Subject: Patrol robot for unmanned plant rooms

Hello,

We look after unmanned switch rooms and pump halls. Small fires there are found too late, and sending someone in is slow and risky. We want a wheeled inspection and fire-fighting robot with a six-axis arm that carries a camera and a nozzle. We expect to take 50 a year, at a build cost of no more than 30,000 euros each.

It patrols indoors on flat floors, with door sills up to 20 mm high, at 0.8 m/s or more. A patrol lasts 6 hours, and the robot then recharges without anyone plugging it in. With the arm parked it must stay within 1,050 mm long, 600 mm wide and 1,200 mm high, and it must turn on the spot. Our raised floors limit it to 120 kg.

The arm must reach at least 800 mm from its shoulder, and lift 5 kg besides the camera and nozzle. Its tool face must be ISO 9409-1-50-4-M6, which our other tools use. For a bin or cabinet fire we need at least 2.5 litres of water-based agent and a jet that lasts 10 seconds.

The floors are washed, and the robot will be splashed by its own jet. Our technicians may only work on systems below 60 V DC. One stop button must halt everything, and the arm must not drop when it is pressed.

Battery, computer and range scanner will need attention during the robot's life. Each must come out without taking the arm off.

Please tell us which of these points you can meet on paper, and which need a test.

Regards,
Facilities engineering

---

**Turning on the spot within 600 mm**

I start with the wheels. Steered wheels would spare the tyres, but a 205 x 88 mm wheel with rounded shoulders needs a circle of 211 mm to swing round. Two of them side by side in 600 mm leave 177 mm between them, and the frame, with the battery inside it, is 280 mm wide. They also need steering drives. I therefore fix the wheels and let the robot skid round.

With the weight spread evenly, a wheel can never need more torque than it can grip. At the 120 kg limit and a friction of 0.8 that is 120 x 9.81 / 4 x 0.8 x 0.1025 = 24 N m. The bought 48 V wheel drives give 25 N m rated and 50 N m peak, which also covers an uneven load. At 510°/s they run the robot at 0.91 m/s. There is no suspension, which is simple and stiff under the arm, but leaves uneven floors to the tyres.

**Where the arm stands**

The arm and the agent vessel compete for the deck. I put the arm 120 mm ahead of the middle and the vessel behind it. The other way round, the arm would lose about 240 mm of reach past the nose. The price is that the shoulder cannot swing over the vessel's housing, so the controller fences the base turn at +30° on that side. The other way the housings leave it 175°; whether the hose's slack follows that far is to be tested.

The arm parks with its upper arm upright and its forearm folded forward and down. Straight up, the last wrist axis alone would stand at 434 + 122 + 886 = 1,442 mm, well over the limit.

Stretched out sideways, the tool and load put 7.2 kg about 0.72 m outside the wheels' middle, and roughly 12 kg of links lie 0.4 m outside on average: 10 kg m. The base and wheels hold it with 83 kg x 0.206 m = 17 kg m.

**Holding 5 kg at full stretch**

The links are 408 and 376 mm long, with 102.5 mm more to the last wrist axis: 886 mm. The tool face can turn out farther still, to 784 + 139 = 923 mm from the shoulder. There load, camera and nozzle ask 7.2 x 9.81 x 0.923 = 65 N m. With the arm's own weight I estimate 130 N m, still to be measured.

The first three joints get a size 25 strain wave reducer, 121:1, good for 140 N m mean, behind a motor of 1.6 N m. That is 194 N m before losses. Wrist 1 carries about 7.2 x 9.81 x 0.139 + 1.6 x 9.81 x 0.1025 = 11.4 N m with the load's centre at the tool face. A size 14 reducer at 101:1 gives 14 N m mean.

One module size throughout would save drawings, but a large module weighs about 3.3 kg more than a small one. Three of those some 0.82 m out add 80 N m, and the shoulder would be overloaded. Two sizes it is.

Each module stacks an output flange, reducer, motor, rear bearing, brake, two encoder rings and a drive board round a hollow centre. The spring-applied brakes hold 2 x 121 = 242 N m and 0.4 x 101 = 40 N m at the output, so the arm stays up when power goes.

The upper arm is a 6061 tube, 86 mm across with a 3 mm wall, bonded and pinned in turned collars. 130 N m gives 8 MPa in the plain tube, and the pin holes lie on its neutral line, where this bending hardly pulls. Stiffness and a good bonding seat set the wall, not strength.

**A base that carries the arm, not the skin**

Two 30 mm square steel tubes, 220 mm apart, run the length of the base, with four cross members and four posts between them and the deck. On the posts lies a 15 mm aluminium plate for the arm's foot. The foot's axis lies 50 mm ahead of the front posts. About 145 N m over a net width of 240 mm gives 16 MPa. The post pads are milled level after welding, so the plate is not forced flat.

The shells then carry only themselves and light fittings. Moulded shells would be neater inside, but two large moulds spread over 50 robots a year work against the 30,000 euros. I vacuum form both in 3 mm ABS, with leaning sides that release from the tool, and cover their joints with trims printed in PA12.

The same thinking runs through the rest. The frame is mostly sawn tube; pan, tray and doors are laser-cut sheet. Caps, wheel wells and drawer rails are printed nylon. Joint housings are sand cast in A356 and milled, because 300 castings a year in three shapes do not repay die-casting tools. Shafts are turned from C45, flanges, tool plate and nozzle holder machined from 6061. Reducers, motors, wheel drives, vessel, battery and sensors are bought.

**Power below 60 V**

A lithium iron phosphate battery of 15 cells reaches 54.75 V when full. Sixteen would reach 58.4 V, leaving little room for what the drives give back on braking. With 15, a brake chopper can come in at 57 V. The battery holds 48 x 30 = 1,440 Wh. At an average of 200 W, keeping a tenth in reserve, that is 6.5 hours. Two sprung contacts above the front bar take the charge.

The stop button works a two-channel relay. It drops two contactors and also cuts a separate supply that alone feeds all ten brakes, so they close whatever the motors return.

**Water next to electronics**

The vessel holds 3 litres at 12 bar. Through a 3 mm orifice the jet leaves at √(2 x 1,200,000 / 1,000) = 49 m/s, ideally 0.35 l/s, and about 0.3 with losses. The pressure falls as it empties, so I expect some 15 seconds.

I would like the hose inside the arm, but the wrists' centre tubes have a 7 mm bore and the hose is 12 mm across. It runs outside in a sleeve, through two eyes, with its slack in a loop over the vessel. That also keeps a leak out of the joints. In return the last wrist is held to ±90° while the hose is on.

The electric loom does go through the joints. It is plugged at each joint's face, so a worn module can be exchanged whole. Foam gaskets seal the doors, deck and battery opening, and liners keep wheel spray out. The fans draw through water-repellent mats in the belly.

**Getting things out with the arm on**

Computer and arm controller sit on a drawer that comes out at the rear after four screws, once its plugs are drawn through a side door. The scanner slides out sideways after two screws in its liner and two in its plate. The battery hangs between the beams on a closed plate. With the robot on a 300 mm stand, a jack lowers it by 195 mm and it is drawn out at the side.

Assembly follows the same logic: frame, drives and pan; tray and lower shell; upper shell, arm plate and deck; wheels; the arm, built from tested modules; vessel and housing; tool and hose. Scanner, drawer and battery go in last.

**Check against the brief**

- Size, parked: met, 915 mm over nozzle and rear tyres, 507 mm wide over the sensors on its sides, 1,040 mm over the hose. The parked nozzle stands 160 mm ahead of the front bar, so a high wall meets it first. So would a person, at 0.91 m/s: a safety-rated scanner, its field measured from the nozzle, must stop the wheels by a safe circuit of its own, which lets them go on when the way is clear. That field would also stop the robot short of its charger, so it must shrink there, at a creeping speed that is safely watched, and the robot must back off no faster; place and price of all this are to be worked out, and until then the protection of people is missed. Neither this nor the adapter and the lift named below are in the model that follows, and all three hold up its release.
- Mass: met on paper. My budget is 98 kg; adding up the parts gives about 107 kg.
- Speed: met, 0.91 m/s. Turning on the spot: met on paper, 24 N m a wheel at 120 kg against 50 N m peak, but with little margin to the 25 N m rated. The friction is assumed, so the motors' heat in repeated turns is to be tested.
- Sills of 20 mm: the lowest edge, the front bar, clears the floor by 28 mm. Climbing is to be tested.
- Patrol: not shown. The 6.5 hours rest on a new battery and the 200 W I assume; above 1,440 x 0.9 / 6 = 216 W, or with a tenth of the capacity aged away, they fall below 6. The average has to be measured, and the battery enlarged if it falls short. Recharging: the robot has its contacts, but the charger isn't in the model yet. It has to be specified, and docking on it tested.
- Reach: met, 886 mm.
- 5 kg: missed, as nothing fastens the extra load yet; holding it is to be tested. On paper the arm holds it with the load's centre at the tool face, but with only about 7% in hand at the shoulder, and the arm's own weight is an estimate. With the centre more than about 45 mm beyond the face, wrist 1 passes its 14 N m at full stretch. The reducer's rating at its rated input speed is only 87 N m, so stretched, loaded moves must be slow. The tool plate has no holes for the extra load, which needs an adapter. That adapter has to be designed, and its depth and weight counted against wrist 1 and the shoulder, where (140 - 130) / (9.81 x 0.923) = 1.1 kg at the tool face would use up all that is in hand.
- Tool face: met in bolt circle, threads, centring diameter and pin hole. A pin pressed into the flange would ask a hole of your other tools. The standard face has that hole itself, so the pin is pressed into our tool plate and enters the flange with a sliding fit.
- Agent: met, 3 litres. The 10 seconds are to be tested. Spraying a live cabinet stays open: agent and jet must pass a dielectric test, or the supply must be off first. Can you switch it off from outside?
- Splashes: to be tested. Some seams rely on silicone laid by hand.
- Below 60 V: met, 54.75 V full and 57 V when the chopper acts.
- Stop: met in the circuit and by brake torque. Freeing a stopped arm takes a second person to bear the link. Without one it could fall on whoever is caught, so the release lifts the brake only in short pulses, whose length has to be tested under full load before the first robot is delivered.
- Service with the arm on: met for computer and scanner, missed for the battery, which needs the stand and jack. Lifting 107 kg onto that stand by hand could crush someone, so it must become a lift that raises the robot by the four jack pads under its frame and leaves the battery's way open. How it reaches the pads, 52 mm above the floor and 6 mm from the battery's plate, has to be worked out.
- Cost: not costed, so the 30,000 euros aren't shown. Bought and made parts must be priced for 50 a year before release. Formed shells, printed parts, laser-cut sheet, sand castings and two shared joint modules serve it.

design.py (build123d, millimetres) builds the pieces and their assembly, and ends with product, the parts list, where each made piece names the folder of its shop programs. Its other words: bodies: what moves as one, the first standing still; joins: how the copies of a body hold; joints: a tree, each at 0 in the pose drawn; couples: gears, screws, belts and cables; rolls: how it runs on the floor; cables: drawn only; order: each copy with the way it comes from, and how far; show: about six seconds of the product at work; along: threaded on before the wire is fixed; yearly: how many are made in a year; spec: the ratings, loads, sizes and flows of such a product; drives: what moves each axis; tools: tool points with their payload; unit: two parts of one bought reducer or screw. Part 1 of 5:

FILE: design.py
"""Wheeled inspection and fire-fighting robot: a skid-steered base, a six-axis arm, a camera and a nozzle. The front is -x."""

import functools
import math
from types import SimpleNamespace as Sizes

from build123d import *


# ---- Threads: every screw has a dry locking patch ----
PITCH = {2.5: 0.45, 3: 0.5, 4: 0.7, 5: 0.8, 6: 1, 8: 1.25}
TAP_DRILL = {2.5: 2.05, 3: 2.5, 4: 3.3, 5: 4.2, 6: 5, 8: 6.8}
CLEAR = {2.5: 2.9, 3: 3.4, 4: 4.5, 5: 5.5, 6: 6.6, 8: 9}
HEAD = {2.5: 4.5, 3: 5.5, 4: 7, 5: 8.5, 6: 10, 8: 13}  # ISO 4762
KEY = {2.5: 2, 3: 2.5, 4: 3, 5: 4, 6: 5, 8: 6}
SUNK = 0.3  # countersunk heads lie this far under the face
FIT = 0.04  # play of a pilot, off the shaft
BOND = 0.06  # play of a bonded seat
SLIP = 0.02  # play of a bonded seat that must run true

# ---- Arm: axes and pose ----
ARM_X, ARM_Z = -120, 434  # the foot's place on the arm plate
SHOULDER_H, SHOULDER_SIDE = 122, 140.5
UPPER_ARM, ELBOW_SIDE, FOREARM = 408, 121.5, 376
WRIST, FLANGE_OUT = 102.5, 94
DROOP = 44.5  # the forearm below level
JOINT_RANGE = 175
SEAM = 0.5  # between two links

# ---- Joint modules: z along the axis from the middle of the neck, cap up, neck toward +x; the inside is ----
MICRO_FIT = Sizes(poles=16, peg=3, pegs=(1.7, 8.35), tail=16)  # Micro-Fit 3.0, lying
NANO_FIT = Sizes(poles=8, peg=1.7, pegs=(3.7, 3.75), tail=15)  # Nano-Fit, lying
JST_GH = Sizes(pegs=None, tail=7, h=2.5)  # JST GH, lying, 50 V
PICO_LOCK = Sizes(pegs=None, tail=7, h=1.5)  # Pico-Lock 1.5, lying, 150 V
TOOL_CONNECTOR = Sizes(l=20, w=7, h=9, at=(0, 10))
LARGE = Sizes(
    name="Large", rating={"rated": 87, "peak": 200, "speed": 150},
    od=118, stub=115, end=61, neck=79, top=79, seam=46, slant=14, room=108, blend=2.5, cored=78,  # housing
    spigot=100, socket=14, band=11.6, band_d=112.5, radial_m=4, radial_n=8, radial_at=5.8, radial_l=12, pin_r=47, way=(18, 47, -10, 35),  # socket, cable way
    ratio=121, seat=-43, gear=110, gear_t=9, gear_pcd=102, gear_n=12, m=4, gear_l=16, body=90, depth=27.5, hollow=29,  # reducer
    out_d=76, out_z=21, out_pcd=57, out_n=12, out_l=12, out_grip=6, in_d=42, in_z=33.5, in_pcd=35.5, in_l=30,
    stator=85, stack=18, stack_z=-6, winding=5.5, air=63, rotor=51, ledge=82.6,  # motor
    shaft_bore=20, collar=28.5, tail=24, ring_seat=22, flat=11.2, bearing=(25, 37, 7), step=20.5, carrier=8, disc=104, ring_pcd=96, small_m=3, carrier_l=16,
    brake=68, brake_t=16, brake_pcd=58, brake_l=20, reader_l=16, lead_r=37, lead_d=6, tube=18, tube_seat=16, tube_bore=14, guard=16, ring=44, ring_t=4.5,
    post=30, top_post=12, stud=6, cap_l=10, cap_edge=5, rib=3,
    cable=7, eye=28, gland=12, gland_x=42.5, loom_h=12, plug_h=7, motor_x=-40, motor_plug=17, notch=7,  # loom and leads; the loom's plug passes the eye of the board
    leads={"encoders": (20, 14), "brake": (31, 20)},  # the radius at which each lead starts, and the angle that its service loop spans
    connector=Sizes(l=25, w=25, h=11, at=(-4, 22)), pocket=Sizes(l=48, w=76, depth=13, r=12),  # in-line connector on the output flange, and its room in the next neck
    plugs={"neck": (MICRO_FIT, 13, -34, 90), "centre": (MICRO_FIT, 0, 36, -90), "wrists": (NANO_FIT, 30, 15, 180),  # sockets on top of the board: kind, place, and the way they face
           "encoders": (JST_GH, -22, 33, 90), "brake": (PICO_LOCK, -16, -38, -90)})
SMALL = Sizes(
    name="Small", rating={"rated": 10, "peak": 34, "speed": 180},
    od=78, stub=74, end=48, neck=54, top=58, seam=31, slant=16, room=70, blend=2.5, cored=45,
    spigot=62, socket=11, band=9, band_d=72, radial_m=3, radial_n=6, radial_at=4.5, radial_l=10, pin_r=28, way=(12, 29.5, -7, 24),
    ratio=101, seat=-33, gear=70, gear_t=7, gear_pcd=64, gear_n=8, m=3, gear_l=12, body=54, depth=26, hollow=14,
    out_d=45, out_z=19, out_pcd=34, out_n=8, out_l=8, out_grip=4, in_d=28, in_z=32.5, in_pcd=22, in_l=16,
    stator=52, stack=8, stack_z=0.5, winding=4, air=38, rotor=29, ledge=50,
    shaft_bore=11, collar=17, tail=14.5, ring_seat=13, flat=6.6, bearing=(15, 24, 5), step=15, carrier=5, disc=68, ring_pcd=60, small_m=2.5, carrier_l=10,
    brake=48, brake_t=12, brake_pcd=40, brake_l=16, reader_l=12, lead_r=21.5, lead_d=4, tube=10, tube_seat=9, tube_bore=7, guard=9, ring=30, ring_t=4,
    post=25, top_post=6, stud=4.5, cap_l=6, cap_edge=4, rib=2.5,
    cable=4.5, eye=14, gland=8, gland_x=27, loom_h=6.5, plug_h=6, motor_x=-21.5, motor_plug=8, notch=6,
    leads={"encoders": (14, 15), "brake": (22, 24)},
    connector=Sizes(l=20, w=12, h=9, at=(-4, 12)), pocket=Sizes(l=36, w=40, depth=10.5, r=8),
    plugs={"neck": (NANO_FIT, 9, -21, 90), "centre": (NANO_FIT, 0, 24, -90), "tool": (JST_GH, -11, 25, -90),
           "encoders": (JST_GH, 20, 10, 0), "brake": (PICO_LOCK, -8, -25, -90)})
PILOT, SEAL_T, SEAL_GRIP, RUN, BOARD_T, CAP_WALL, SHAFT_SCREWS = 1.5, 4, 0.4, 0.45, 1.6, 2.5, 6
GASKET_T, GASKET_GAP = 3, 2  # foam, squeezed by a third
CARRIER_CLOCK, POST_CLOCK, BRAKE_CLOCK, READER_CLOCK = 22, 45, 0, -30
BRAKE_LIP, BRAKE_SINK, READER_PILOT, BUSH_L, GLAND_LIP, GLAND_SLIT = 1.5, 2, 1, 4, 1.2, 3
LEAD_RISE = 2.5  # a lead turns this high over its notch
RING_HUB, RING_WEB, RING_GAP = 2, 1, 0.5  # the motor ring's hub and web, and the gap over them to the output ring
CORE_BEND, TOOL_LEAD, MOTOR_LOOP = 4, 3, 30  # the least bend of a loom's cores; the tool's four cores; the angle that the motor's service loop spans
ZERO_MARK = Sizes(d=3, depth=1, back=4)  # on the neck of an arm housing, beside its collar
PIN = Sizes(d=3, l=8, grip=4, hole=5, seat=3.1)  # the dowel that clocks each spigot in its socket; it is pressed in by the length of its grip, and slides into a wider seat
BAND_T, BAND_GAP, BAND_GRIP = 1.25, 0.2, 0.25
PRESS, FLOAT = 0.01, 0.3  # rear bearing: pressed on its ground journal, slid into its H7 seat with retaining compound, clear of the seat's floor
for _j in (LARGE, SMALL):
    _j.mouth = -_j.end - SEAM  # where the next link begins
    _j.out_face, _j.in_face = _j.seat - _j.out_z, _j.seat + _j.in_z
    _j.hub_top = _j.stack_z + _j.stack + 2
    _j.bearing_z, _j.brake_z = _j.step - PILOT, _j.step + _j.carrier
    _j.ring_z = _j.brake_z + _j.brake_t + 1
    _j.shaft_shoulder, _j.tube_shoulder = _j.ring_z - RING_HUB, _j.ring_z + RING_WEB + RING_GAP  # the encoder rings stand on these
    _j.reader_z = _j.ring_z + _j.ring_t + 1
    _j.board_z = _j.brake_z + _j.post
ROOT = Sizes(**{**vars(SMALL), "socket": 28})  # the forearm's socket in the elbow: its depth takes the bending, and the screws only hold it in

# ---- Links ----
FOOT_D, FOOT_T, FOOT_PCD, FOOT_SINK, FOOT_BORE, FOOT_ROOM, DOWEL = 160, 30, 136, 9, 84, 102, 6
FOOT_H = SHOULDER_H + LARGE.mouth
FOOT_PINS = Sizes(depth=10, slot=8)  # the far dowel places the foot; the near one, in a slot along their line, clocks it
SERVICE = Sizes(l=24, w=40, h=19, x=69.5, holes=28, way=8.5, nose=10)
COLLAR_AT, COLLAR_H, COLLAR_TOP, COLLAR_PCD, COLLAR_SINK, COLLAR_GRIP, COLLAR_SEAT, COLLAR_PILOT, COLLAR_ROOM = 68, 28, 90, 100, 11, 12, 6, 5, 8
COLLAR_ANGLES = [quarter + side for quarter in range(0, 360, 90) for side in (-15, 15)]
UPPER_D, FORE_D, TUBE_WALL, FORE_SEAT, FORE_PLUG, FORE_BORE = 86, 75, 3, 69.6, 25, 50
CROSS_PIN = Sizes(collar_z=11, collar_l=14, fore_z=12, fore_l=6)  # on the far side, through each bonded seat
UPPER_L = UPPER_ARM - 2 * (COLLAR_AT + COLLAR_SEAT)
ELBOW = Sizes(mouth=-ELBOW_SIDE - LARGE.mouth, barrel=-38, crown=44, crown_d=50, neck=82, root=84, room=84, room_top=34, bore=50, blend=2.5)
FORE_L = FOREARM - ELBOW.neck - SMALL.neck
ISO_FACE, ISO_PCD, ISO_PILOT, ISO_STEP, TOOL_ROOM, TOOL_FLOOR, TOOL_PLUG_Z = 63, 50, 31.5, 5, 38, 10, 20  # ISO 9409-1-50-4-M6
TOOL_H = FLANGE_OUT + SMALL.mouth

# ---- Tool: from the middle of the flange face ----
PLATE = Sizes(x0=-49, x1=60, y0=-42, y1=45, t=12, r=14, boss=3, sink=7)
TOOL_PIN = Sizes(l=14, hole=8)  # pressed home in the plate, which its pilot centres; it slides into the standard hole of the flange
CAMERA_SCREWS = [(x, y) for x in (35, 53) for y in (-24, 24)]
HOLDER = Sizes(d=34, x0=-68, l=40, flat=13, z=3.5, bore=12, seat=8, set_at=10, screws=(-43.5, -33.5))
NOZZLE = Sizes(face=26, face_t=4, across=24, flat=5, flat_l=10, mouth=12, orifice=3, bore=6, cone=9, tail_l=16, thread=11, pitch=1.5)  # 0.3 litres a second at 12 bar; the tail is M12 x 1.5 with a 60 degree cone
HOSE_END = Sizes(across=14, nut=14, engaged=9, ferrule=19, l=38)
HOOD = Sizes(t=1.5, r=4, w=83, x0=-52, x1=148, tip=22, side=57, knee=22, step=8)
CAMERA = Sizes(w=72, h=88, wall=4, r=8, x0=-32, x1=136, lean=12, lid=3, plug=8, window=40, window_z=-3, vent_z=-36.5, core=(46, 46, 70), core_holes=54)
CAMERA_Z = -PLATE.t - HOOD.t - CAMERA.h / 2
HOSE_D, HOSE_BEND, HOSE_OFF, HOSE_LIFT = 17, 36, 74, 68  # a 12 mm hose and the camera's lead in a 17 mm sleeve; the hose is bent to three of its own diameters
HOSE_LOOP = Sizes(z=721, turn=64, long=105, wide=72)  # the slack over the tank housing
CLIP = Sizes(w=10, bore=20, wall=2.5, saddle=20, t=2)  # the ferrule of the nozzle's end passes through

# ---- Wheels ----
WHEEL_D, WHEEL_W, WHEELBASE, WHEEL_OUT, SHOULDER_R = 205, 88, 500, 250, 21
AXLE_Z = WHEEL_D / 2
RIM = Sizes(d=160, wall=4, lip=112, recess=106, depth=25, disc=12, pcd=50, pilot=30, sink=6)
HUB_Y = WHEEL_OUT - RIM.depth - RIM.disc
DRIVE = Sizes(flange=86, square=74, flange_t=5, pcd=76, pilot=66, nose=64, motor=62, length=128)
DRIVE_PLATE = Sizes(w=110, t=6, z0=63)
WELL = Sizes(y=156.5, t=2, gap=0.5, hub=70, boss=11, screw_x=48, screw_z=28, notch=(16, 22))  # lines a wheel arch

# ---- Frame: welded in a jig; the pads are then milled level, and pads, legs and drive plates are tapped ----
TUBE, FRAME_WALL, CROSS_WALL, LEG_D, LEG_SPIGOT = 30, 3, 4, 12, 8
BEAM_Y, BEAM_Z, BEAM_X = 125, 157, (-305, 275)
BEAM_TOP, BEAM_BOTTOM, DRIVE_Y = BEAM_Z + TUBE / 2, BEAM_Z - TUBE / 2, BEAM_Y + TUBE / 2 + DRIVE_PLATE.t
CROSS_X, CROSS_HOLES, POST_X, PAD, PAD_T = (-280, -175, 175, 250), (-85, -15, 15, 85), (-70, 215), 34, 8
ARM_PLATE = Sizes(x0=-205, x1=250, w=300, t=15, r=40, way=60, sink=8.5)
POST_L = ARM_Z - ARM_PLATE.t - PAD_T - BEAM_TOP
PAN_LEG, TRAY_LEG, PAN_LEG_X, TRAY_LEG_X, CASE_X = 80, 70, (-195, 195), (-252, 50, 180), (-110, 110)
PAN = Sizes(t=2.5, top=BEAM_BOTTOM - PAN_LEG, half=WELL.y - WELL.gap, wing_x=134, wing_y=248.5, ends=(-300, 280), tab_top=108, inlet_x=200)
FILTER, JACK_PAD = Sizes(l=50, w=136, t=8), Sizes(d=28, t=7, head=11, sink=3.5)
STAND_H, JACK_H, BATTERY_OUT = 300, 100, 420  # the posts of the service stand, its jack when shut, and the way out at the side
BATTERY = Sizes(l=300, w=204, h=148, z=PAN.top - PAN.t - GASKET_GAP, plug=(16, 32, 16))
DOCK = Sizes(l=30, w=60, h=20, y=70, play=0.3, window=(22, 38), holes=48)
CASE = Sizes(t=2.5, gap=1, l=350, w=276, rail_l=90, rail_h=30, opening=(320, 218), gasket=9, spacer=10)
STRAP = Sizes(t=2, w=60, pad=(50, 130, 6), pad_y=-28, pad_gap=4)
TRAY = Sizes(t=4, z=BEAM_TOP + TRAY_LEG, x0=-282, x1=264, half=200, tab_x=(-45, 65), tab_top=270, back_y=(108, 152), back_top=342, window=38, way=34, opening=(310, 140))
GROMMET = Sizes(d=40, bore=29, lip=2)
TRAY_TOP = TRAY.z + TRAY.t
DRAWER = Sizes(t=4, z=264, x0=-100, half=103, top=338, play=0.3)  # carries computer, arm controller and fans, and comes out at the rear, over the waist trim
RAIL = Sizes(x=85, l=330, foot=84, ledge=96, lip=98, t=4, foot_t=3, screw_y=90, screws=(-145, 0, 145))  # half widths from the robot's middle
DRAWER_TOP = DRAWER.z + DRAWER.t
TRAY_WAYS = [(-105, -170), (-105, 170), (170, -175), (170, 175)]

# ---- Shells ----
WALL, BOND_LINE = 3, 0.1
SILL, WAIST, WAIST_H, SHELL_TOP, DECK_T = 58, 238, 18, 425, 3
DECK_Z = ARM_Z + DECK_T
LOWER = Sizes(front=-320, rear=305, half=240, nose=14, tail=8, side=4, front_r=85, rear_r=55)  # at the waist; leans in degrees
UPPER = Sizes(front=-299, rear=289, half=222, nose=11, bow=1250, tail=2, side=9, front_r=80, rear_r=55, taper=15)  # over the waist trim
DIP_X, DIP, DIP_FLAT, DIP_WIDE, DIP_ROUND, SKIRT, SKIRT_HALF = 10, 59, 48, 136, 9, 4, 134
ARCH_R, ARCH_IN, CHIN_R = 116, 158, 20
ARCH_TOP, ARCH_CORNER = {-1: 217, 1: 206}, {-1: 45, 1: 25}  # toward the nose and the tail
SLOT = Sizes(x=-118, z=336.5, r=22, floor=9, ceiling=17.5, wall=3, play=0.2)
LIDAR = Sizes(d=100, x=-206, base=7, window=56, cap=10, holes=60)
LIDAR_FOOT = Sizes(t=3, w=110, half=50, foot=20, screw_y=46, slot=20, tab=(13, 33), tab_h=19, screw_x=23, screw_z=-22.5)
LIDAR_SEAT = Sizes(t=3, w=80, hole=108, ring=111, foam=6)
KEYHOLE = Sizes(w=120, low=-50, top=67, r=10, screw_x=(-188, -166), screw_z=284, tab=(40, 32), tab_top=6)  # about the lidar's base
LIDAR_DROP = LIDAR.base + LIDAR_SEAT.t
HATCH = Sizes(w=292, h=98, z=180, inset=12)  # before fuse and contactor
DOOR = Sizes(w=280, h=124, x=72, z=345, inset=8)  # in the far flank, before the tray
PANEL = Sizes(r=7, t=1.5, play=0.8, edge=8, frame=8, frame_t=3, spacer=6)
BAR = Sizes(x=-403, w=186, z0=28, z1=66, t=3, depth=20, tab=56, tab_top=40, lug_y=70, lug_z=95, contact_y=58, contact_z=75, screws=((-382, 70), (-372, 77)))
RIB = Sizes(t=4, top=57, x1=-300, shim_l=50, screw_y=70)  # behind the bar and under the nose
BRACKET = Sizes(x=-387, z0=64, z1=85, rail=216, lug_t=7, slot=10)
SONAR = Sizes(w=52, h=28, t=3, body=(46, 22, 16), side_z=112, front_z=288, rear_z=150)
BOSS_X, BOSS = 100, Sizes(l=30, w=16, h=20)
SHELL_SCREW_X, SHELL_SCREW_Z, DRAIN = (-20, 40), 260, Sizes(x=89, z=221, d=11)
LEAD_HOLE, CHARGE_HOLE, LIDAR_WAY = 7, 12, 16
GAS = Sizes(x=165, z=369, w=85, h=92, t=38, lug=50.5)
SMOKE = Sizes(x=84, z=281, d=55, t=33, lug=32)
FAN = Sizes(w=60, t=25, flange=4, y=45, z=305, holes=50, vent=7)
REAR_DOOR = Sizes(w=256, h=89, z=301.5, t=3, window=(210, 78), window_r=4, screw_y=118, drawer_y=92, screw_z=26)  # the drawer's front
COWL = Sizes(w=160, z0=268, z1=342, depth=16, t=2)  # over the fans' vents
SWITCH_Y = {"stop": 110, "key": 55, "reset": 15, "wheel release": -30, "arm release": -75, "selector": -120}
SWITCH_Z, SWITCH_D = 380, 22
REAR_SCREWS = Sizes(low_y=70, low_z=90, high_y=143, high_z=300)
DECK_TRIM = Sizes(inset=5, rebate=9, inner=16, lip=5, play=0.4)
FOOT_HOLE = FOOT_D + 5
DECK_SCREWS = [(x, y) for x in (-170, -30, 170) for y in (-140, 140)]

# ---- Tank housing and agent ----
TANK = Sizes(x0=-5, x1=240, half=125, h=146, t=1.2, front_r=85, rear_r=50, ring_t=3, top_t=4, ring_w=14, lid=1.5, hole=212, pcd=228, fitting=(68, -80), tab=44, port=40, drain=(20, 4))
TANK_X, TANK_TOP = (TANK.x0 + TANK.x1) / 2, DECK_Z + TANK.h
VALVE_WAY, CAMERA_WAY, VALVE_HOLE = (TANK_X + 98, 60), (TANK_X - 98, -60), 12  # through the deck
CAMERA_LEAD = Sizes(d=4, off=26, lobe=24, notch=18, x=70, z=-82)  # it leaves the lid behind the hose fitting, and enters the camera's far wall under the hood
LID_SCREWS = [(x, y) for x in (91, 165) for y in (-117, 117)] + [(x, y) for x in (3, 232) for y in (-36, 36)]
VESSEL = Sizes(d=180, z0=326, z1=536, dish=45, wall=2, fill=138, sump=5, flange=206, flange_t=5, pcd=194, boss=6, port=16, side_port=10, side_at=32, gasket=2, seat=1.6)
VALVE_NUT = 6  # locks the valve on its O-ring at any angle, so that its outlet can be turned to the rear
VALVE_Z = VESSEL.z1 + VESSEL.boss + VALVE_NUT + 16
PIPE = Sizes(d=10, bore=8)  # the dip tube
LINK_HOSE = Sizes(d=12, bend=40, stud=32, spare=6)  # a U of hose from the valve to the elbow under the lid takes up their difference in height; stud: from the axis of either to its end
LINK_END = Sizes(across=19, nut=14, engaged=9, ferrule=16, l=38)  # M16 x 1.5
FITTING = Sizes(d=16, neck=19, hole=37, stud=20, across=30, lock=7, nut_z=8.5, nut=10, top=27.5)  # M16 x 1.5

# ---- Bought electronics: length, width, height, screws ----
COMPUTER, CONTROLLER = Sizes(l=120, w=170, h=50, n=4, at=(-35, 0)), Sizes(l=160, w=170, h=55, n=4, at=(125, 0))  # their plugs face the door
CONVERTER = Sizes(l=100, w=56, h=30, n=2, at=(-185, 110))
ROUTER, RELAY = Sizes(l=80, w=56, h=28, n=2, at=(105, -160)), Sizes(l=45, w=56, h=60, n=2, at=(122, 160))
DRIVER = Sizes(l=70, w=130, h=38, n=2, at=(0, 190))
IMU, FUSE, CONTACTOR, RESISTOR = Sizes(l=40, w=40, h=18, n=2), Sizes(l=28, w=58, h=32, n=2), Sizes(l=40, w=58, h=55, n=2), Sizes(l=30, w=158, h=22, n=2)
BASE_BOARD = Sizes(l=130, w=70, holes=(120, 60), post=10, at=(20, 152))
BASE_PLUGS = {name: (16 * k - 48, y) for y, row in ((27, ("24 V", "computer", "relay", "drivers", "inertial", "key", "far fan")), (0, ("near fan", *[None] * 5, "pressure")),
                                                    (-27, ("front sonar", "near sonar", "far sonar", "rear sonar", "smoke", "gas", "valve"))) for k, name in enumerate(row) if name}
EAR, EAR_T = 6, 3

UP, DOWN = (Align.CENTER, Align.CENTER, Align.MIN), (Align.CENTER, Align.CENTER, Align.MAX)
SIDES = (-1, 1)


def tan(angle):
    return math.tan(math.radians(angle))


def sin(angle):
    return math.sin(math.radians(angle))


def cos(angle):
    return math.cos(math.radians(angle))


def frame(origin, z, x):
    return Plane(origin, x_dir=x, z_dir=z).location


def circle(d, n, z=0, start=0):
    """Places on a bolt circle."""
    return [Pos(d / 2 * cos(start + 360 * k / n), d / 2 * sin(start + 360 * k / n), z) for k in range(n)]


FLIP = Rot(180, 0, 0)


def under(places):
    return [place * FLIP for place in places]


def inward(places, depth):
    return [place * Pos(0, 0, -depth) for place in places]


# ---- Features: each is cut at the current locations, along their -z ----
def drilled(d, depth):
    Cylinder(d / 2, depth, align=DOWN, mode=Mode.SUBTRACT)


def tapped(m, depth):
    drilled(m, depth)
    drilled(TAP_DRILL[m], depth + 2.5 * PITCH[m])


def counterbored(m, depth, sink):
    drilled(CLEAR[m], depth)
    drilled(HEAD[m] + 1, sink)


def countersunk(m, depth):
    top = 2.24 * m + 2 * SUNK
    cut = section((0, -depth), (CLEAR[m], -depth), (CLEAR[m], (CLEAR[m] - top) / 2), (top, 0), (top, 0.5), (0, 0.5))
    add(Solid.revolve(cut, 360, Axis.Z), mode=Mode.SUBTRACT)


def ring(outside, bore, z0, z1, mode=Mode.ADD):
    revolve(section((bore, z0), (outside, z0), (outside, z1), (bore, z1)), Axis.Z, mode=mode)


def section(*corners):
    """Half section about z through (diameter, z); a third number chamfers the corner, a fourth is the radius of the arc that leads to it."""
    points = [Vector(c[0] / 2, 0, c[1]) for c in corners]
    path = []
    for k, (point, corner) in enumerate(zip(points, corners)):
        size, radius = (*corner[2:], 0, 0)[:2]
        for other in (points[k - 1], points[(k + 1) % len(points)])[: 2 if size else 1]:
            path.append((point + (other - point).normalized() * size, radius))
            radius = 0
    edges = []
    for (a, _), (b, radius) in zip(path[-1:] + path, path):
        rise = radius - math.copysign(math.sqrt(max(radius**2 - (b - a).length ** 2 / 4, 0)), radius)
        middle = (a + b) / 2 + Vector((b - a).Z, 0, (a - b).X).normalized() * rise
        edges.append(Edge.make_three_point_arc(a, middle, b) if radius else Edge.make_line(a, b))
    return Face(Wire(edges))


def bent(points, t, r=0):
    """Section of a strip of sheet along a middle line, bent to an inside radius r (one thickness, if left out)."""
    p, r = [Vector(*q) for q in points], r or t
    n = [(b - a).normalized().rotate(Axis.Z, 90) for a, b in zip(p, p[1:])]
    mitres = [n[0], *((a + b) / (1 + a.dot(b)) for a, b in zip(n, n[1:])), n[-1]]
    face = Face(Wire.make_polygon([q - m * t / 2 for q, m in zip(p, mitres)] + [q + m * t / 2 for q, m in zip(p, mitres)][::-1]))
    for k in range(1, len(p) - 1):
        for side in SIDES:
            corner = face.vertices().sort_by_distance(p[k] + mitres[k] * side * t / 2)[0]
            face = face.fillet_2d(r if side * n[k - 1].cross(n[k]).Z > 0 else r + t, [corner])
    return face


def plan(z, x0, x1, half, front_r, rear_r):
    """A level outline with one radius at the front corners and another at the rear."""
    with BuildSketch(Plane.XY.offset(z), mode=Mode.PRIVATE) as outline:
        with Locations(((x0 + x1) / 2, 0)):
            Rectangle(x1 - x0, 2 * half)
        fillet(outline.vertices().group_by(Axis.X)[0], front_r)
        fillet(outline.vertices().group_by(Axis.X)[-1], rear_r)
    return outline.sketch


# ======== Joint modules ========
def neck_mouth(j):
    return frame((j.neck, 0, 0), (1, 0, 0), (0, 0, 1))


def radial_places(j, d, z):
    return [Rot(0, 0, 360 * (k + 0.5) / j.radial_n) * Pos(d / 2, 0, z) * Rot(0, 90, 0) for k in range(j.radial_n)]


def socket_screws(j, mouth):
    return [mouth * place for place in radial_places(j, j.band_d, -j.radial_at)]


def pin_place(j):
    """On the floor of a socket, from its mouth."""
    return Pos(-j.pin_r, 0, -j.socket)


def socket(j, mouth):
    """Takes an output flange: a pilot bore with a dowel hole in its floor, and a recess for the band that covers the radial screws."""
    axis = Axis(mouth.position, Plane(mouth).z_dir)
    revolve(mouth * section((0, -j.socket), (j.spigot, -j.socket), (j.spigot, -0.5), (j.spigot + 1, 0), (0, 0)), axis, mode=Mode.SUBTRACT)
    revolve(mouth * section((j.band_d, -j.band), (j.stub + 6, -j.band), (j.stub + 6, 0), (j.band_d, 0)), axis, mode=Mode.SUBTRACT)
    with Locations(*socket_screws(j, mouth)):
        countersunk(j.radial_m, (j.band_d - j.spigot) / 2 + 1)
    with Locations(mouth * pin_place(j)):
        drilled(PIN.seat, PIN.hole)


def cap_seat(j, lift=0):
    """The slanted face between housing and cap."""
    return Plane((0, 0, j.seam), x_dir=(cos(j.slant), 0, sin(j.slant)), z_dir=(-sin(j.slant), 0, cos(j.slant))).offset(lift)


def tee(j, neck, stock=0):
    with BuildPart(mode=Mode.PRIVATE) as body:
        with Locations((0, 0, -j.end - stock)):
            Cylinder(j.od / 2, j.end + j.top + stock, rotation=(0, 0, 180), align=UP)
        with BuildSketch(Plane.YZ):
            Circle(j.stub / 2)
        extrude(amount=neck + stock)
        fillet([e for e in body.edges() if e.geom_type not in (GeomType.LINE, GeomType.CIRCLE)], j.blend)
    return body.part


def housing_bores(j):
    recess, stack_top = j.gear + 0.6, j.stack_z + j.stack
    return section((0, -j.end), (recess + 1, -j.end), (recess, -j.end + 0.5), (recess, j.seat), (j.body, j.seat, 0.5), (j.body, j.seat + j.depth + 1),
                   (j.stator + BOND, j.seat + j.depth + 1, 0.5), (j.stator + BOND, stack_top), (j.ledge, stack_top), (j.ledge, j.step), (j.room, j.step), (j.room, j.top), (0, j.top))


def cable_way(j):
    """The slot that leads from the neck to the room under the cap."""
    wide, _, z0, z1 = j.way
    with BuildSketch(mode=Mode.PRIVATE) as way, Locations((0, (z0 + z1) / 2)):
        SlotOverall(z1 - z0, wide, rotation=90)
    return way.sketch


def connector_pocket(j):
    """In the floor of a neck's socket: it takes the connector on the next output flange, and the slack in which that is plugged before the joint is closed."""
    with BuildSketch(mode=Mode.PRIVATE) as pocket, Locations((j.connector.at[0], 0)):
        RectangleRounded(j.pocket.l, j.pocket.w, j.pocket.r)
    return pocket.sketch


def gear_places(j, z):
    return circle(j.gear_pcd, j.gear_n, z, 180 / j.gear_n)


def collar_places(z):
    return [Rot(0, 0, angle) * Pos(COLLAR_PCD / 2, 0, z) for angle in COLLAR_ANGLES]


COLLAR_MOUTH, COLLAR_PIN = frame((COLLAR_AT, 0, 0), (1, 0, 0), (0, 0, 1)), Pos(-COLLAR_PCD / 2, 0, 0)


def housing(j, for_collar=False):
    neck = COLLAR_AT if for_collar else j.neck
    with BuildPart() as part:
        add(tee(j, neck))
        split(bisect_by=cap_seat(j), keep=Keep.BOTTOM)
        revolve(housing_bores(j), Axis.Z, mode=Mode.SUBTRACT)
        extrude(Plane.YZ.offset(neck) * cable_way(j), amount=neck - j.way[1], dir=(-1, 0, 0), mode=Mode.SUBTRACT)
        with Locations(*under(gear_places(j, j.seat))):
            tapped(j.m, j.gear_l - j.gear_t + 1.5)
        with Locations(*circle(j.ring_pcd, 4, j.step, CARRIER_CLOCK)):
            tapped(j.small_m, j.carrier_l - j.carrier + 1)
        if for_collar:
            revolve(COLLAR_MOUTH * section((0, -COLLAR_ROOM), (UPPER_D, -COLLAR_ROOM), (UPPER_D, -0.5), (UPPER_D + 1, 0), (0, 0)), Axis.X, mode=Mode.SUBTRACT)
            with Locations(*[COLLAR_MOUTH * place for place in collar_places(0)]):
                tapped(5, 9.2)
            with Locations(COLLAR_MOUTH * COLLAR_PIN):
                drilled(PIN.seat, PIN.hole)
            with Locations((neck - ZERO_MARK.back, 0, j.stub / 2)):
                drilled(ZERO_MARK.d, ZERO_MARK.depth)
        else:
            socket(j, neck_mouth(j))
            extrude(neck_mouth(j) * Pos(0, 0, -j.socket) * connector_pocket(j), amount=j.pocket.depth, dir=(-1, 0, 0), mode=Mode.SUBTRACT)
    return part.part


def make_base_housing():
    return housing(LARGE)


def make_arm_housing():
    return housing(LARGE, for_collar=True)


def make_wrist_housing():
    return housing(SMALL)


def cap(j):
    outside, post_top = j.od - 2, j.board_z + BOARD_T + j.top_post
    with BuildPart() as part:
        with BuildSketch(Plane.XZ) as wall:
            Polygon((0, 0), (outside / 2, 0), (outside / 2, j.top - 14), (outside / 2 - 0.8, j.top), (0, j.top), align=None)
            fillet(wall.vertices().group_by(Axis.Y)[-1].sort_by(Axis.X)[-1], j.cap_edge)
        revolve(axis=Axis.Z)
        with BuildPart():  # the bead along the seam
            Cylinder(j.od / 2, j.top, align=UP)
            split(bisect_by=cap_seat(j, GASKET_GAP + 2.5), keep=Keep.BOTTOM)
        split(bisect_by=cap_seat(j, GASKET_GAP), keep=Keep.TOP)
        revolve(section((0, 0), (j.room + 1.5, 0), (j.room + 1.5, j.top - CAP_WALL, 2), (0, j.top - CAP_WALL)), Axis.Z, mode=Mode.SUBTRACT)
        with Locations(*circle(j.ring_pcd, 4, post_top, POST_CLOCK)):
            Cylinder(j.small_m + 1.5, j.top - CAP_WALL + 0.5 - post_top, align=UP)
        with BuildSketch(Plane.XY.offset(j.top)):  # grooves between the ribs
            with GridLocations(j.rib, 0, int(outside / j.rib), 1):
                Rectangle(0.4 * j.rib, outside)
            Circle(outside / 2 - j.cap_edge - 1.2, mode=Mode.INTERSECT)
            with PolarLocations(j.ring_pcd / 2, 4, POST_CLOCK):
                Circle(j.small_m + 1.6, mode=Mode.SUBTRACT)
        extrude(amount=-0.7, mode=Mode.SUBTRACT)
        with Locations(*circle(j.ring_pcd, 4, j.top, POST_CLOCK)):
            counterbored(j.small_m, j.top - post_top, j.small_m)
    return part.part


def make_large_cap():
    return cap(LARGE)


def make_small_cap():
    return cap(SMALL)


def gasket(j):
    with BuildPart() as part:
        with BuildSketch():
            Ellipse((j.od / 2 - 0.3) / cos(j.slant), j.od / 2 - 0.3)
            Ellipse((j.room / 2 + 0.3) / cos(j.slant), j.room / 2 + 0.3, mode=Mode.SUBTRACT)
        extrude(amount=GASKET_T)
    return part.part


def make_large_gasket():
    return gasket(LARGE)


def make_small_gasket():
    return gasket(SMALL)


def band(j):
    with BuildPart() as part:
        ring(j.band_d + 2 * BAND_T, j.band_d - 2 * BAND_GRIP, BAND_GAP - j.band, -BAND_GAP)
    return part.part


def make_large_band():
    return band(LARGE)


def make_small_band():
    return band(SMALL)


def output_section(j):
    top, floor, spigot, tube = -j.end + SEAL_T, j.mouth - j.socket, j.spigot - FIT, j.tube + BOND
    return section((j.guard, floor, 0.5), (spigot, floor, 0.8), (spigot, top, 0.5), (j.out_d + FIT, top, 0.5), (j.out_d + FIT, j.out_face),
                   (tube, j.out_face, 0.4), (tube, floor + 2), (j.guard, floor + 2))


def output_flange(j):
    thick = j.out_face - j.mouth + j.socket
    with BuildPart() as part:
        revolve(output_section(j), Axis.Z)
        with Locations(*under(circle(j.out_pcd, j.out_n, j.mouth - j.socket))):
            counterbored(j.m, thick, thick - j.out_grip)
        with Locations(*radial_places(j, j.spigot, j.mouth - j.radial_at)):
            tapped(j.radial_m, j.radial_l - (j.band_d - j.spigot) / 2 + 1.2)
        with Locations(Pos(0, 0, j.mouth) * pin_place(j) * FLIP):
            drilled(PIN.d, PIN.hole)
    return part.part


def make_large_output_flange():
    return output_flange(LARGE)


def make_small_output_flange():
    return output_flange(SMALL)


def centre_tube_ends(j):
    return j.mouth - j.socket + 2, j.reader_z + BUSH_L + 0.5


def centre_tube_section(j):
    """Its foot is bonded in the output flange. The output encoder ring stands on its shoulder, and its top runs in the bush of the read head."""
    low, top = centre_tube_ends(j)
    journal, step = j.tube_seat - FIT, j.ring_z + j.ring_t
    return section((j.tube_bore, low), (j.tube, low, 0.3), (j.tube, j.tube_shoulder), (j.tube_seat, j.tube_shoulder), (j.tube_seat, step), (journal, step + 0.5), (journal, top, 0.3), (j.tube_bore, top))


def centre_tube(j):
    with BuildPart() as part:
        revolve(centre_tube_section(j), Axis.Z)
    return part.part


def make_large_centre_tube():
    return centre_tube(LARGE)


def make_small_centre_tube():
    return centre_tube(SMALL)


def shaft_section(j, stock=0):
    """The motor encoder ring stands on the shoulder of its tail. With stock: as turned, before the rotor's seat and the journal are ground."""
    low, journal, seat, rear = j.in_face - 3, j.bearing[0] + PRESS + stock, j.rotor - BOND + stock, j.bearing_z + j.bearing[2] + 1
    shoulder, end = max(j.stack_z - 2, low + 2), j.ring_z + RING_WEB
    return section((j.in_d + FIT, low, 0.3), (j.rotor + 4, low, 0.3), (j.rotor + 4, shoulder), (seat, shoulder), (seat, j.hub_top, 0.5), (j.collar, j.hub_top), (j.collar, j.bearing_z),
                   (journal, j.bearing_z), (journal, rear), (j.tail, rear + 1), (j.tail, j.shaft_shoulder), (j.ring_seat, j.shaft_shoulder), (j.ring_seat, end, 0.2),
                   (j.shaft_bore, end), (j.shaft_bore, j.in_face), (j.in_d + FIT, j.in_face))


def motor_shaft(j):
    with BuildPart() as part:
        revolve(shaft_section(j), Axis.Z)
        with Locations(*circle(j.in_pcd, SHAFT_SCREWS, j.hub_top, 30)):
            drilled(CLEAR[j.small_m], j.hub_top - j.in_face)
        with Locations((j.flat, 0, j.brake_z + 1)):  # the flat that drives the brake's hub
            Box(5, j.tail, 40, align=(Align.MIN, Align.CENTER, Align.MIN), mode=Mode.SUBTRACT)
    return part.part


def make_large_motor_shaft():
    return motor_shaft(LARGE)


def make_small_motor_shaft():
    return motor_shaft(SMALL)


def carrier_section(j):
    """The lip on its top centres the brake."""
    seat, wide, lip = j.bearing[1] + SLIP, j.bearing[2] + FLOAT, j.brake_z + BRAKE_LIP
    return section((seat, j.bearing_z, 0.4), (j.ledge - FIT, j.bearing_z, 0.4), (j.ledge - FIT, j.step), (j.disc, j.step, 0.3), (j.disc, j.brake_z, 0.3),
                   (j.brake + 4, j.brake_z), (j.brake + 4, lip), (j.brake + FIT, lip, 0.4), (j.brake + FIT, j.brake_z),
                   (seat - 3, j.brake_z), (seat - 3, j.bearing_z + wide), (seat, j.bearing_z + wide))


def carrier(j):
    thick = j.brake_z - j.bearing_z
    with BuildPart() as part:
        revolve(carrier_section(j), Axis.Z)
        with Locations(*circle(j.ring_pcd, 4, j.brake_z, CARRIER_CLOCK)):
            drilled(CLEAR[j.small_m], thick)
        with Locations(*circle(j.ring_pcd, 4, j.brake_z, POST_CLOCK), *circle(j.brake_pcd, 3, j.brake_z, BRAKE_CLOCK)):
            drilled(j.small_m, thick)
        with Locations((-j.lead_r, 0, j.brake_z + BRAKE_LIP)):  # motor leads
            drilled(j.lead_d, thick + BRAKE_LIP)
        with Locations((j.disc / 2, 0, j.brake_z)):  # notch for the joint cable
            drilled(j.way[0], thick)
    return part.part


def make_large_carrier():
    return carrier(LARGE)


def make_small_carrier():
    return carrier(SMALL)


def plug_place(j, name):
    """The middle of a socket on the board; its mouth faces +x."""
    _, x, y, turn = j.plugs[name]
    return Pos(x, y) * Rot(0, 0, turn)


def notch_place(j, name):
    """On the rim of the board, before the mouth of a socket."""
    _, x, y, turn = j.plugs[name]
    across = y * cos(turn) - x * sin(turn)
    return Rot(0, 0, turn) * Pos(math.sqrt((j.disc / 2) ** 2 - across**2), across)


def drive_board(j):
    with BuildPart() as part:
        with BuildSketch():
            Circle(j.disc / 2)
            with Locations((j.gland_x, 0)):  # the neck's loom is laid in from the rim
                Circle(j.gland / 2, mode=Mode.SUBTRACT)
                Rectangle(j.disc, GLAND_SLIT, align=(Align.MIN, Align.CENTER), mode=Mode.SUBTRACT)
            with Locations(*[notch_place(j, name) for name in j.leads]):  # the leads of encoders and brake come up here
                Circle(j.notch / 2, mode=Mode.SUBTRACT)
            Circle(j.eye / 2, mode=Mode.SUBTRACT)
            with PolarLocations(j.ring_pcd / 2, 4, POST_CLOCK):
                Circle(j.small_m / 2 + 0.1, mode=Mode.SUBTRACT)
            for name, (kind, *_) in j.plugs.items():
                if kind.pegs:
                    with Locations(*[plug_place(j, name) * Pos(kind.pegs[0], side * kind.pegs[1]) for side in SIDES]):
                        Circle(kind.peg / 2, mode=Mode.SUBTRACT)
        extrude(amount=BOARD_T)
    return part.part


def make_large_drive_board():
    return drive_board(LARGE)


def make_small_drive_board():
    return drive_board(SMALL)


def reducer_housing(j):
    low, top = j.seat - j.gear_t, j.seat + j.depth
    with BuildPart() as part:
        revolve(section((j.out_d + 2 * RUN, low - 3), (j.body, low - 3, 0.5), (j.body, low), (j.gear, low), (j.gear, j.seat), (j.body - FIT, j.seat), (j.body - FIT, top, 0.8),
                        (j.in_d + 2 * RUN, top), (j.in_d + 2 * RUN, top - 5), (j.hollow + 5, top - 5), (j.hollow + 5, j.seat - 2), (j.out_d + 2 * RUN, j.seat - 2)), Axis.Z)
        with Locations(*gear_places(j, j.seat)):
            drilled(CLEAR[j.m], j.gear_t)
    return part.part


def reducer_output(j):
    with BuildPart() as part:
        revolve(section((j.hollow + 5, j.out_face), (j.out_d, j.out_face, 0.5), (j.out_d, j.seat - 2.3), (j.hollow + 5, j.seat - 2.3)), Axis.Z)
        with Locations(*under(circle(j.out_pcd, j.out_n, j.out_face))):
            drilled(j.m, 2 * j.m)
    return part.part


def reducer_input(j):
    collar, shaft = j.seat + j.depth - 4.6, j.hollow + 5 - 2 * RUN
    with BuildPart() as part:
        revolve(section((j.hollow, j.out_face + 1), (shaft, j.out_face + 1), (shaft, collar), (j.in_d, collar), (j.in_d, j.in_face, 0.4), (j.hollow, j.in_face)), Axis.Z)
        with Locations(*circle(j.in_pcd, SHAFT_SCREWS, j.in_face, 30)):
            drilled(j.small_m, 8)
    return part.part


def stator_stack(j):
    with BuildPart() as part:
        ring(j.stator, j.air, j.stack_z, j.stack_z + j.stack)
        with Locations((0, 0, j.stack_z)), PolarLocations(j.air / 2, 18):  # slot mouths
            Box(2.4, 1.2, j.stack, align=UP, mode=Mode.SUBTRACT)
    return part.part


def end_winding(j):
    outside, bore = j.ledge - 2, j.air + 2.6
    with BuildPart() as part:
        revolve(section((bore, 0), (outside, 0), (outside, j.winding, 1.2), (bore, j.winding, 1.2)), Axis.Z)
    return part.part


def rotor(j):
    with BuildPart() as part:
        revolve(section((j.rotor, j.stack_z - 2, 0.4), (j.air - 1.2, j.stack_z - 2), (j.air - 1.2, j.hub_top), (j.rotor, j.hub_top, 0.4)), Axis.Z)
        with Locations((0, 0, j.stack_z - 2)), PolarLocations(j.air / 2 - 0.6, 20):  # between the magnets
            Box(4, 0.5, j.stack + 4, align=UP, mode=Mode.SUBTRACT)
    return part.part


def bearing_ring(j, inner):
    bore, outside, wide = j.bearing
    race = bore + 0.32 * (outside - bore)
    with BuildPart() as part:
        seat, free = (bore, race) if inner else (outside, race + 0.3)
        revolve(section((seat, 0, 0.3), (free, 0), (free, wide), (seat, wide, 0.3)), Axis.Z)
    return part.part


def reader_feet(j, z):
    return circle(j.brake_pcd, 3, z, READER_CLOCK)


def reader_thread(j):
    return j.reader_l - j.ring_t - 2


def brake_body(j):
    """Friction plate, armature, springs and coil, round a room for the disc."""
    low, top, bore, room = j.brake_z, j.brake_z + j.brake_t, j.tail + 7, j.brake_pcd - 6
    with BuildPart() as part:
        revolve(section((bore, low), (j.brake, low), (j.brake, top, 0.8), (bore, top), (bore, low + 5), (room, low + 5), (room, low + 2), (bore, low + 2)), Axis.Z)
        with Locations(*circle(j.brake_pcd, 3, top, BRAKE_CLOCK)):
            counterbored(j.small_m, j.brake_t, BRAKE_SINK)
        with Locations(*reader_feet(j, top)):
            drilled(j.small_m + 2, READER_PILOT + 0.2)
            drilled(j.small_m, reader_thread(j))
        with Locations((-j.lead_r, 0, top)):
            drilled(j.lead_d + 3, j.brake_t)
    return part.part


def brake_disc(j):
    low, hub, disc = j.brake_z + 1, j.tail + 6, min(j.brake_pcd - 7, 2 * j.lead_r - j.lead_d - 4)
    with BuildPart() as part:
        revolve(section((0, low), (hub, low), (hub, low + 1.1), (disc, low + 1.1), (disc, low + 3.9), (hub, low + 3.9), (hub, low + 9), (0, low + 9)), Axis.Z)
        with BuildSketch(Plane.XY.offset(low)):
            Circle((j.tail + BOND) / 2)
            with Locations((j.flat + BOND / 2, 0)):
                Rectangle(5, j.tail, align=(Align.MIN, Align.CENTER), mode=Mode.SUBTRACT)
        extrude(amount=9, mode=Mode.SUBTRACT)
    return part.part


def motor_ring(j):
    top, nest, bore, hub, web = j.ring_z + j.ring_t, j.tube + 12, j.ring_seat + SLIP, j.tail + 5, j.ring_z + RING_WEB
    with BuildPart() as part:
        revolve(section((bore, j.shaft_shoulder, 0.2), (hub, j.shaft_shoulder), (hub, j.ring_z), (j.ring, j.ring_z), (j.ring, top), (nest, top), (nest, web), (bore, web)), Axis.Z)
    return part.part


def output_ring(j):
    with BuildPart() as part:
        ring(j.tube + 10, j.tube_seat + SLIP, j.tube_shoulder, j.ring_z + j.ring_t)
    return part.part

def reader(j):
    """Reads both rings. Its aluminium frame stands on three piloted feet on the brake, and holds the centre tube's bush."""
    top, foot = j.reader_z + BOARD_T, j.ring_t + 2 + BOARD_T
    with BuildPart() as part:
        ring(j.ring + 2, j.tube_seat + 2, j.reader_z, top)
        ring(j.tube_seat + 6, j.tube_seat + 2, j.reader_z, j.reader_z + BUSH_L)
        with Locations(*reader_feet(j, top)):
            Cylinder(j.small_m + 0.5, foot, align=DOWN)
            Cylinder((j.small_m + 2 - FIT) / 2, foot + READER_PILOT, align=DOWN)
        with Locations((0, 0, j.reader_z)), PolarLocations((j.brake_pcd + j.ring) / 4, 3, READER_CLOCK):
            Box((j.brake_pcd - j.ring) / 2, 2 * j.small_m, BOARD_T, align=UP)
        with Locations(*reader_feet(j, top)):
            drilled(CLEAR[j.small_m], foot + READER_PILOT)
    return part.part


def loom_grommet(hole, loom):
    """Grips a loom in the drive board, so that neither its twist reaches the plug nor its cores the board's edge."""
    low, top, lip = -GLAND_LIP, BOARD_T + GLAND_LIP, hole + 3
    with BuildPart() as part:
        revolve(section((loom, low, 0.8), (lip, low, 0.5), (lip, 0), (hole, 0), (hole, BOARD_T), (lip, BOARD_T), (lip, top, 0.5), (loom, top, 0.8)), Axis.Z)
    return part.part


def joint_connector(c):
    """Plug and socket mate along x. They are drawn as one with their clip"""
    with BuildPart() as part:
        Box(c.l, c.w, c.h, align=UP)
        with Locations((0, 0, c.h)):  # the seam between the two
            Box(0.6, c.w, 1, align=DOWN, mode=Mode.SUBTRACT)
    return part.part


def lip_seal(j):
    low, top, outside, bore = -j.end, -j.end + SEAL_T - 0.6, j.gear + 0.6 + SEAL_GRIP, j.spigot - 2 * SEAL_GRIP
    with BuildPart() as part:
        revolve(section((bore + 2, low), (outside, low), (outside, top), (outside - 2.4, top), (outside - 2.4, low + 1.2), (bore + 3.4, low + 1.2), (bore + 1.6, top), (bore, top - 0.4), (bore, top - 1)), Axis.Z)
    return part.part


def cable_guard(j):
    """Keeps the twisting joint cable off the edges of output flange and centre tube."""
    seat = centre_tube_ends(j)[0]
    with BuildPart() as part:
        ring(j.guard - BOND, j.tube_bore - 0.6, seat - 5, seat)
    return part.part


def lead_sleeve(j):
    """Guards the motor's leads in the carrier."""
    with BuildPart() as part:
        ring(j.lead_d + 0.2, 0.82 * j.lead_d, j.bearing_z - 0.5, j.brake_z + 1)
    return part.part


# ======== Links ========
FOOT_MOUTH = Pos(0, 0, FOOT_H)


def foot_section():
    j, floor = LARGE, FOOT_H - LARGE.socket
    return section((FOOT_ROOM, 0, 0.5), (FOOT_D, 0, 0.5), (FOOT_D, FOOT_T, 1.5), (j.band_d, FOOT_T), (j.band_d, FOOT_H), (j.spigot, FOOT_H, 0.5), (j.spigot, floor),
                   (FOOT_BORE, floor), (FOOT_BORE, FOOT_T), (FOOT_ROOM, FOOT_T - 6))


def foot_slot():
    with BuildSketch(mode=Mode.PRIVATE) as slot, Locations((0, -FOOT_PCD / 2)):
        SlotOverall(FOOT_PINS.slot, DOWEL + FIT, rotation=90)
    return slot.sketch


def make_foot():
    with BuildPart() as part:
        revolve(foot_section(), Axis.Z)
        with Locations(*socket_screws(LARGE, FOOT_MOUTH)):
            countersunk(LARGE.radial_m, 8)
        with Locations(FOOT_MOUTH * pin_place(LARGE)):
            drilled(PIN.seat, PIN.hole)
        with Locations(*circle(FOOT_PCD, 4, FOOT_T, 45)):
            counterbored(8, FOOT_T, FOOT_SINK)
        with Locations(Pos(0, FOOT_PCD / 2, 0) * FLIP):  # dowel
            drilled(DOWEL, FOOT_PINS.depth)
        extrude(foot_slot(), amount=FOOT_PINS.depth, mode=Mode.SUBTRACT)
        with Locations(*[(SERVICE.x, side * SERVICE.holes / 2, FOOT_T) for side in SIDES]):
            tapped(3, 7)
        with Locations((SERVICE.x, 0, FOOT_T)):  # the service socket's cable
            drilled(SERVICE.way, FOOT_T)
    return part.part


def make_service_socket():
    with BuildPart() as part:
        Box(SERVICE.l, SERVICE.w, SERVICE.h, align=UP)
        fillet(part.edges().filter_by(Axis.Z), 3)
        with Locations(*[(0, side * SERVICE.holes / 2, SERVICE.h) for side in SIDES]):
            counterbored(3, SERVICE.h, 4)
        with Locations(frame((0, SERVICE.w / 2 + SERVICE.nose, SERVICE.h / 2), (0, 1, 0), (1, 0, 0))):  # M12, toward the open far side
            Cylinder(8, SERVICE.nose, align=DOWN)
            drilled(12, 8)
    return part.part


def cross_pin(side, r, z):
    return frame((side * r, 0, z), (side, 0, 0), (0, 0, 1))


def collar_section():
    return section((UPPER_D - 10, -COLLAR_PILOT, 0.5), (UPPER_D - FIT, -COLLAR_PILOT, 0.5), (UPPER_D - FIT, 0), (LARGE.stub, 0), (LARGE.stub, 2), (COLLAR_TOP, COLLAR_H, 0, 48),
                   (UPPER_D + BOND, COLLAR_H, 0.5), (UPPER_D + BOND, COLLAR_SEAT), (UPPER_D - 10, COLLAR_SEAT))


def make_collar():
    with BuildPart() as part:
        revolve(collar_section(), Axis.Z)
        with Locations(*collar_places(COLLAR_H)):
            drilled(CLEAR[5], COLLAR_H)
            drilled(COLLAR_SINK, COLLAR_H - COLLAR_GRIP)
        with Locations(COLLAR_PIN * FLIP):
            drilled(PIN.d, PIN.hole)
        with Locations(cross_pin(-1, LARGE.stub / 2, CROSS_PIN.collar_z)):
            drilled(PIN.d, (LARGE.stub - UPPER_D) / 2 + 1)
    return part.part


def upper_tube_section():
    return section((UPPER_D - 2 * TUBE_WALL, 0), (UPPER_D, 0, 0.5), (UPPER_D, UPPER_L, 0.5), (UPPER_D - 2 * TUBE_WALL, UPPER_L))


def make_upper_arm_tube():
    end = CROSS_PIN.collar_z - COLLAR_SEAT
    with BuildPart() as part:
        revolve(upper_tube_section(), Axis.Z)
        with Locations(*[cross_pin(-1, UPPER_D / 2, z) for z in (end, UPPER_L - end)]):
            drilled(PIN.d, TUBE_WALL + 1)
    return part.part


ELBOW_MOUTH, ELBOW_NECK = frame((0, 0, ELBOW.mouth), (0, 0, -1), (1, 0, 0)), frame((ELBOW.neck, 0, 0), (1, 0, 0), (0, 0, 1))


def elbow_skin(stock=0):
    e = ELBOW
    with BuildPart(mode=Mode.PRIVATE) as body:
        with BuildSketch(Plane.XZ):
            with BuildLine():
                Polyline((0, e.crown), (0, e.mouth - stock), (-LARGE.stub / 2, e.mouth - stock), (-LARGE.stub / 2, e.barrel))
                Spline((-LARGE.stub / 2, e.barrel), (-e.root / 2 - 6, 8), (-e.crown_d / 2, e.crown - 3), (0, e.crown), tangents=((0, 1), (1, 0)))
            make_face()
        revolve(axis=Axis.Z)
        with BuildSketch(Plane.XY):
            Polygon((0, 0), (0, e.root / 2), (e.neck - SMALL.band - 2, SMALL.stub / 2), (e.neck + stock, SMALL.stub / 2), (e.neck + stock, 0), align=None)
        revolve(axis=Axis.X)
        fillet([edge for edge in body.edges(Select.NEW) if edge.geom_type not in (GeomType.LINE, GeomType.CIRCLE)], e.blend)
    return body.part


def elbow_room(prints=0):
    e = ELBOW
    with BuildPart(mode=Mode.PRIVATE) as room:
        revolve(section((0, e.mouth - prints), (e.room, e.mouth - prints), (e.room, -10), (e.bore - 10, e.room_top, 0, 60), (0, e.room_top)), Axis.Z)
        with BuildSketch(Plane.YZ):
            Circle(e.bore / 2)
        extrude(amount=e.neck + prints)
    return room.part


def make_elbow():
    with BuildPart() as part:
        add(elbow_skin())
        add(elbow_room(), mode=Mode.SUBTRACT)
        socket(LARGE, ELBOW_MOUTH)
        socket(ROOT, ELBOW_NECK)
    return part.part


def forearm_tube_section():
    bore = FORE_D - 2 * TUBE_WALL
    return section((FORE_SEAT, 0, 0.5), (FORE_D, 0, 0.4), (FORE_D, FORE_L, 0.4), (FORE_SEAT, FORE_L, 0.5), (FORE_SEAT, FORE_L - FORE_PLUG), (bore, FORE_L - FORE_PLUG), (bore, FORE_PLUG), (FORE_SEAT, FORE_PLUG))


def make_forearm_tube():
    with BuildPart() as part:
        revolve(forearm_tube_section(), Axis.Z)
        with Locations(*[cross_pin(1, FORE_D / 2, z) for z in (CROSS_PIN.fore_z, FORE_L - CROSS_PIN.fore_z)]):
            drilled(PIN.d, TUBE_WALL + 1)
    return part.part


def forearm_end_section(j):
    plug = FORE_SEAT - BOND
    return section((FORE_BORE, -j.socket + 0.5, 0.5), (j.spigot - FIT, -j.socket + 0.5, 0.8), (j.spigot - FIT, 0), (plug, 0), (plug, FORE_PLUG, 0.2), (plug - 6, FORE_PLUG, 0.5), (plug - 6, 5), (FORE_BORE, 5))


def forearm_pin(j):
    """On the end of the spigot, which stops short of the socket's floor."""
    return pin_place(j) * Pos(0, 0, 0.5)


def forearm_end(j):
    with BuildPart() as part:
        revolve(forearm_end_section(j), Axis.Z)
        with Locations(*radial_places(j, j.spigot, -j.radial_at)):
            drilled(j.radial_m, 7)
        with Locations(forearm_pin(j) * FLIP):
            drilled(PIN.d, PIN.hole)
        with Locations(cross_pin(1, FORE_SEAT / 2, CROSS_PIN.fore_z)):
            drilled(PIN.d, 4)
    return part.part


def make_forearm_root():
    return forearm_end(ROOT)


def make_forearm_end():
    return forearm_end(SMALL)


TOOL_MOUTH, TOOL_PLUG = Pos(0, 0, TOOL_H), frame((-SMALL.band_d / 2, 0, TOOL_PLUG_Z), (-1, 0, 0), (0, 1, 0))


def tool_flange_section():
    j, floor = SMALL, TOOL_H - SMALL.socket
    return section((ISO_PILOT, 0, 0.5), (ISO_FACE, 0, 0.5), (ISO_FACE, ISO_STEP), (j.band_d, ISO_STEP, 1.5), (j.band_d, TOOL_H), (j.spigot, TOOL_H, 0.5), (j.spigot, floor),
                   (TOOL_ROOM, floor), (TOOL_ROOM, TOOL_FLOOR), (0, TOOL_FLOOR), (0, ISO_STEP), (ISO_PILOT, ISO_STEP))


def make_tool_flange():
    with BuildPart() as part:
        revolve(tool_flange_section(), Axis.Z)
        with Locations(*socket_screws(SMALL, TOOL_MOUTH)):
            countersunk(SMALL.radial_m, 6)
        with Locations(TOOL_MOUTH * pin_place(SMALL)):
            drilled(PIN.seat, PIN.hole)
        with Locations(*under(circle(ISO_PCD, 4, 0, 45))):
            tapped(6, 13)
        with Locations(Pos(ISO_PCD / 2, 0, 0) * FLIP):
            drilled(DOWEL, TOOL_PIN.hole)
        with Locations(TOOL_PLUG):
            drilled(8, 19)
    return part.part


def make_tool_socket():
    with BuildPart() as part:
        revolve(section((0, -8), (8, -8), (8, 0), (11, 0), (11, 3), (8, 3), (8, 8), (11, 8), (11, 16, 1.5), (0, 16)), Axis.Z)
    return part.part


# ======== Tool ========
HOLDER_Y = PLATE.y1 + HOLDER.flat
HOLDER_AT = frame((HOLDER.x0, HOLDER_Y, HOLDER.z), (1, 0, 0), (0, 1, 0))  # its x is +y and its y is up
CAMERA_AT = frame((CAMERA.x0, 0, CAMERA_Z), (1, 0, 0), (0, 1, 0))
CAMERA_BACK = Plane((0, 0, CAMERA.x1 - CAMERA.x0), x_dir=(1, 0, 0), z_dir=(0, -sin(CAMERA.lean), cos(CAMERA.lean)))
CAMERA_INLET = frame((CAMERA.w / 2, CAMERA_LEAD.z - CAMERA_Z, CAMERA_LEAD.x - CAMERA.x0), (1, 0, 0), (0, 1, 0))
COVER_SCREWS = [frame((side * 18, -CAMERA.h / 2, z), (0, -1, 0), (1, 0, 0)) for z in (CAMERA.plug / 2 + 1, CAMERA.x1 - CAMERA.x0 - 14) for side in SIDES]


def holder_screws(y):
    return [frame((x, y, -PLATE.t / 2), (0, 1, 0), (1, 0, 0)) for x in HOLDER.screws]


def tool_plate_outline():
    return plan(0, PLATE.x0, PLATE.x1, (PLATE.y1 - PLATE.y0) / 2, 2, PLATE.r).moved(Pos(0, (PLATE.y0 + PLATE.y1) / 2))


def make_tool_plate():
    with BuildPart() as part:
        extrude(tool_plate_outline(), amount=-PLATE.t)
        Cylinder((ISO_PILOT - FIT) / 2, PLATE.boss, align=UP)
        with Locations(*under(circle(ISO_PCD, 4, -PLATE.t, 45))):
            counterbored(6, PLATE.t, PLATE.sink)
        with Locations((ISO_PCD / 2, 0)):
            drilled(DOWEL, TOOL_PIN.hole)
        with Locations(*CAMERA_SCREWS):
            counterbored(4, PLATE.t, 5.5)
        with Locations(*holder_screws(PLATE.y1)):
            tapped(4, 10.5)
    return part.part


def holder_section():
    return section((HOLDER.bore, 0, 0.5), (HOLDER.d, 0, 1), (HOLDER.d, HOLDER.l, 1), (HOLDER.bore, HOLDER.l, 0.5))


def make_nozzle_holder():
    with BuildPart() as part:
        revolve(holder_section(), Axis.Z)
        with Locations((-HOLDER.flat, 0, PLATE.x0 - HOLDER.x0)):  # the flat that lies on the plate's edge
            Box(10, HOLDER.d, HOLDER.l, align=(Align.MAX, Align.CENTER, Align.MIN), mode=Mode.SUBTRACT)
        with Locations(*[HOLDER_AT.inverse() * place for place in holder_screws(HOLDER_Y + HOLDER.d / 2)]):
            counterbored(4, HOLDER.d / 2 + HOLDER.flat, HOLDER.d / 2 - HOLDER.seat)
        with Locations(frame((HOLDER.d / 2, 0, HOLDER.set_at), (1, 0, 0), (0, 1, 0))):  # set screw
            drilled(4, HOLDER.d / 2 - 4)
    return part.part


def nozzle_section():
    n, shank, end = NOZZLE, HOLDER.bore - FIT, HOLDER.l + NOZZLE.tail_l
    return section((n.mouth, -n.face_t), (n.face, -n.face_t, 0.8), (n.face, 0), (shank, 0), (shank, end, 1), (n.cone, end), (n.bore, end - (n.cone - n.bore) / 2 / tan(30)),
                   (n.bore, 6), (n.orifice, 5.1), (n.orifice, (n.mouth - n.orifice) / 2 - n.face_t))


def make_nozzle():
    n = NOZZLE
    with BuildPart() as part:
        revolve(nozzle_section(), Axis.Z)
        with GridLocations(n.across + 4, 0, 2, 1):  # a spanner holds it here while the hose nut is tightened
            Box(4, n.face, n.face_t, align=DOWN, mode=Mode.SUBTRACT)
        with Locations((n.flat, 0, HOLDER.set_at)):  # the flat under the set screw
            Box(4, HOLDER.bore, n.flat_l, align=(Align.MIN, Align.CENTER, Align.CENTER), mode=Mode.SUBTRACT)
    return part.part


HOSE_END_AT = HOLDER_AT * Pos(0, 0, HOLDER.l + NOZZLE.tail_l - HOSE_END.engaged)
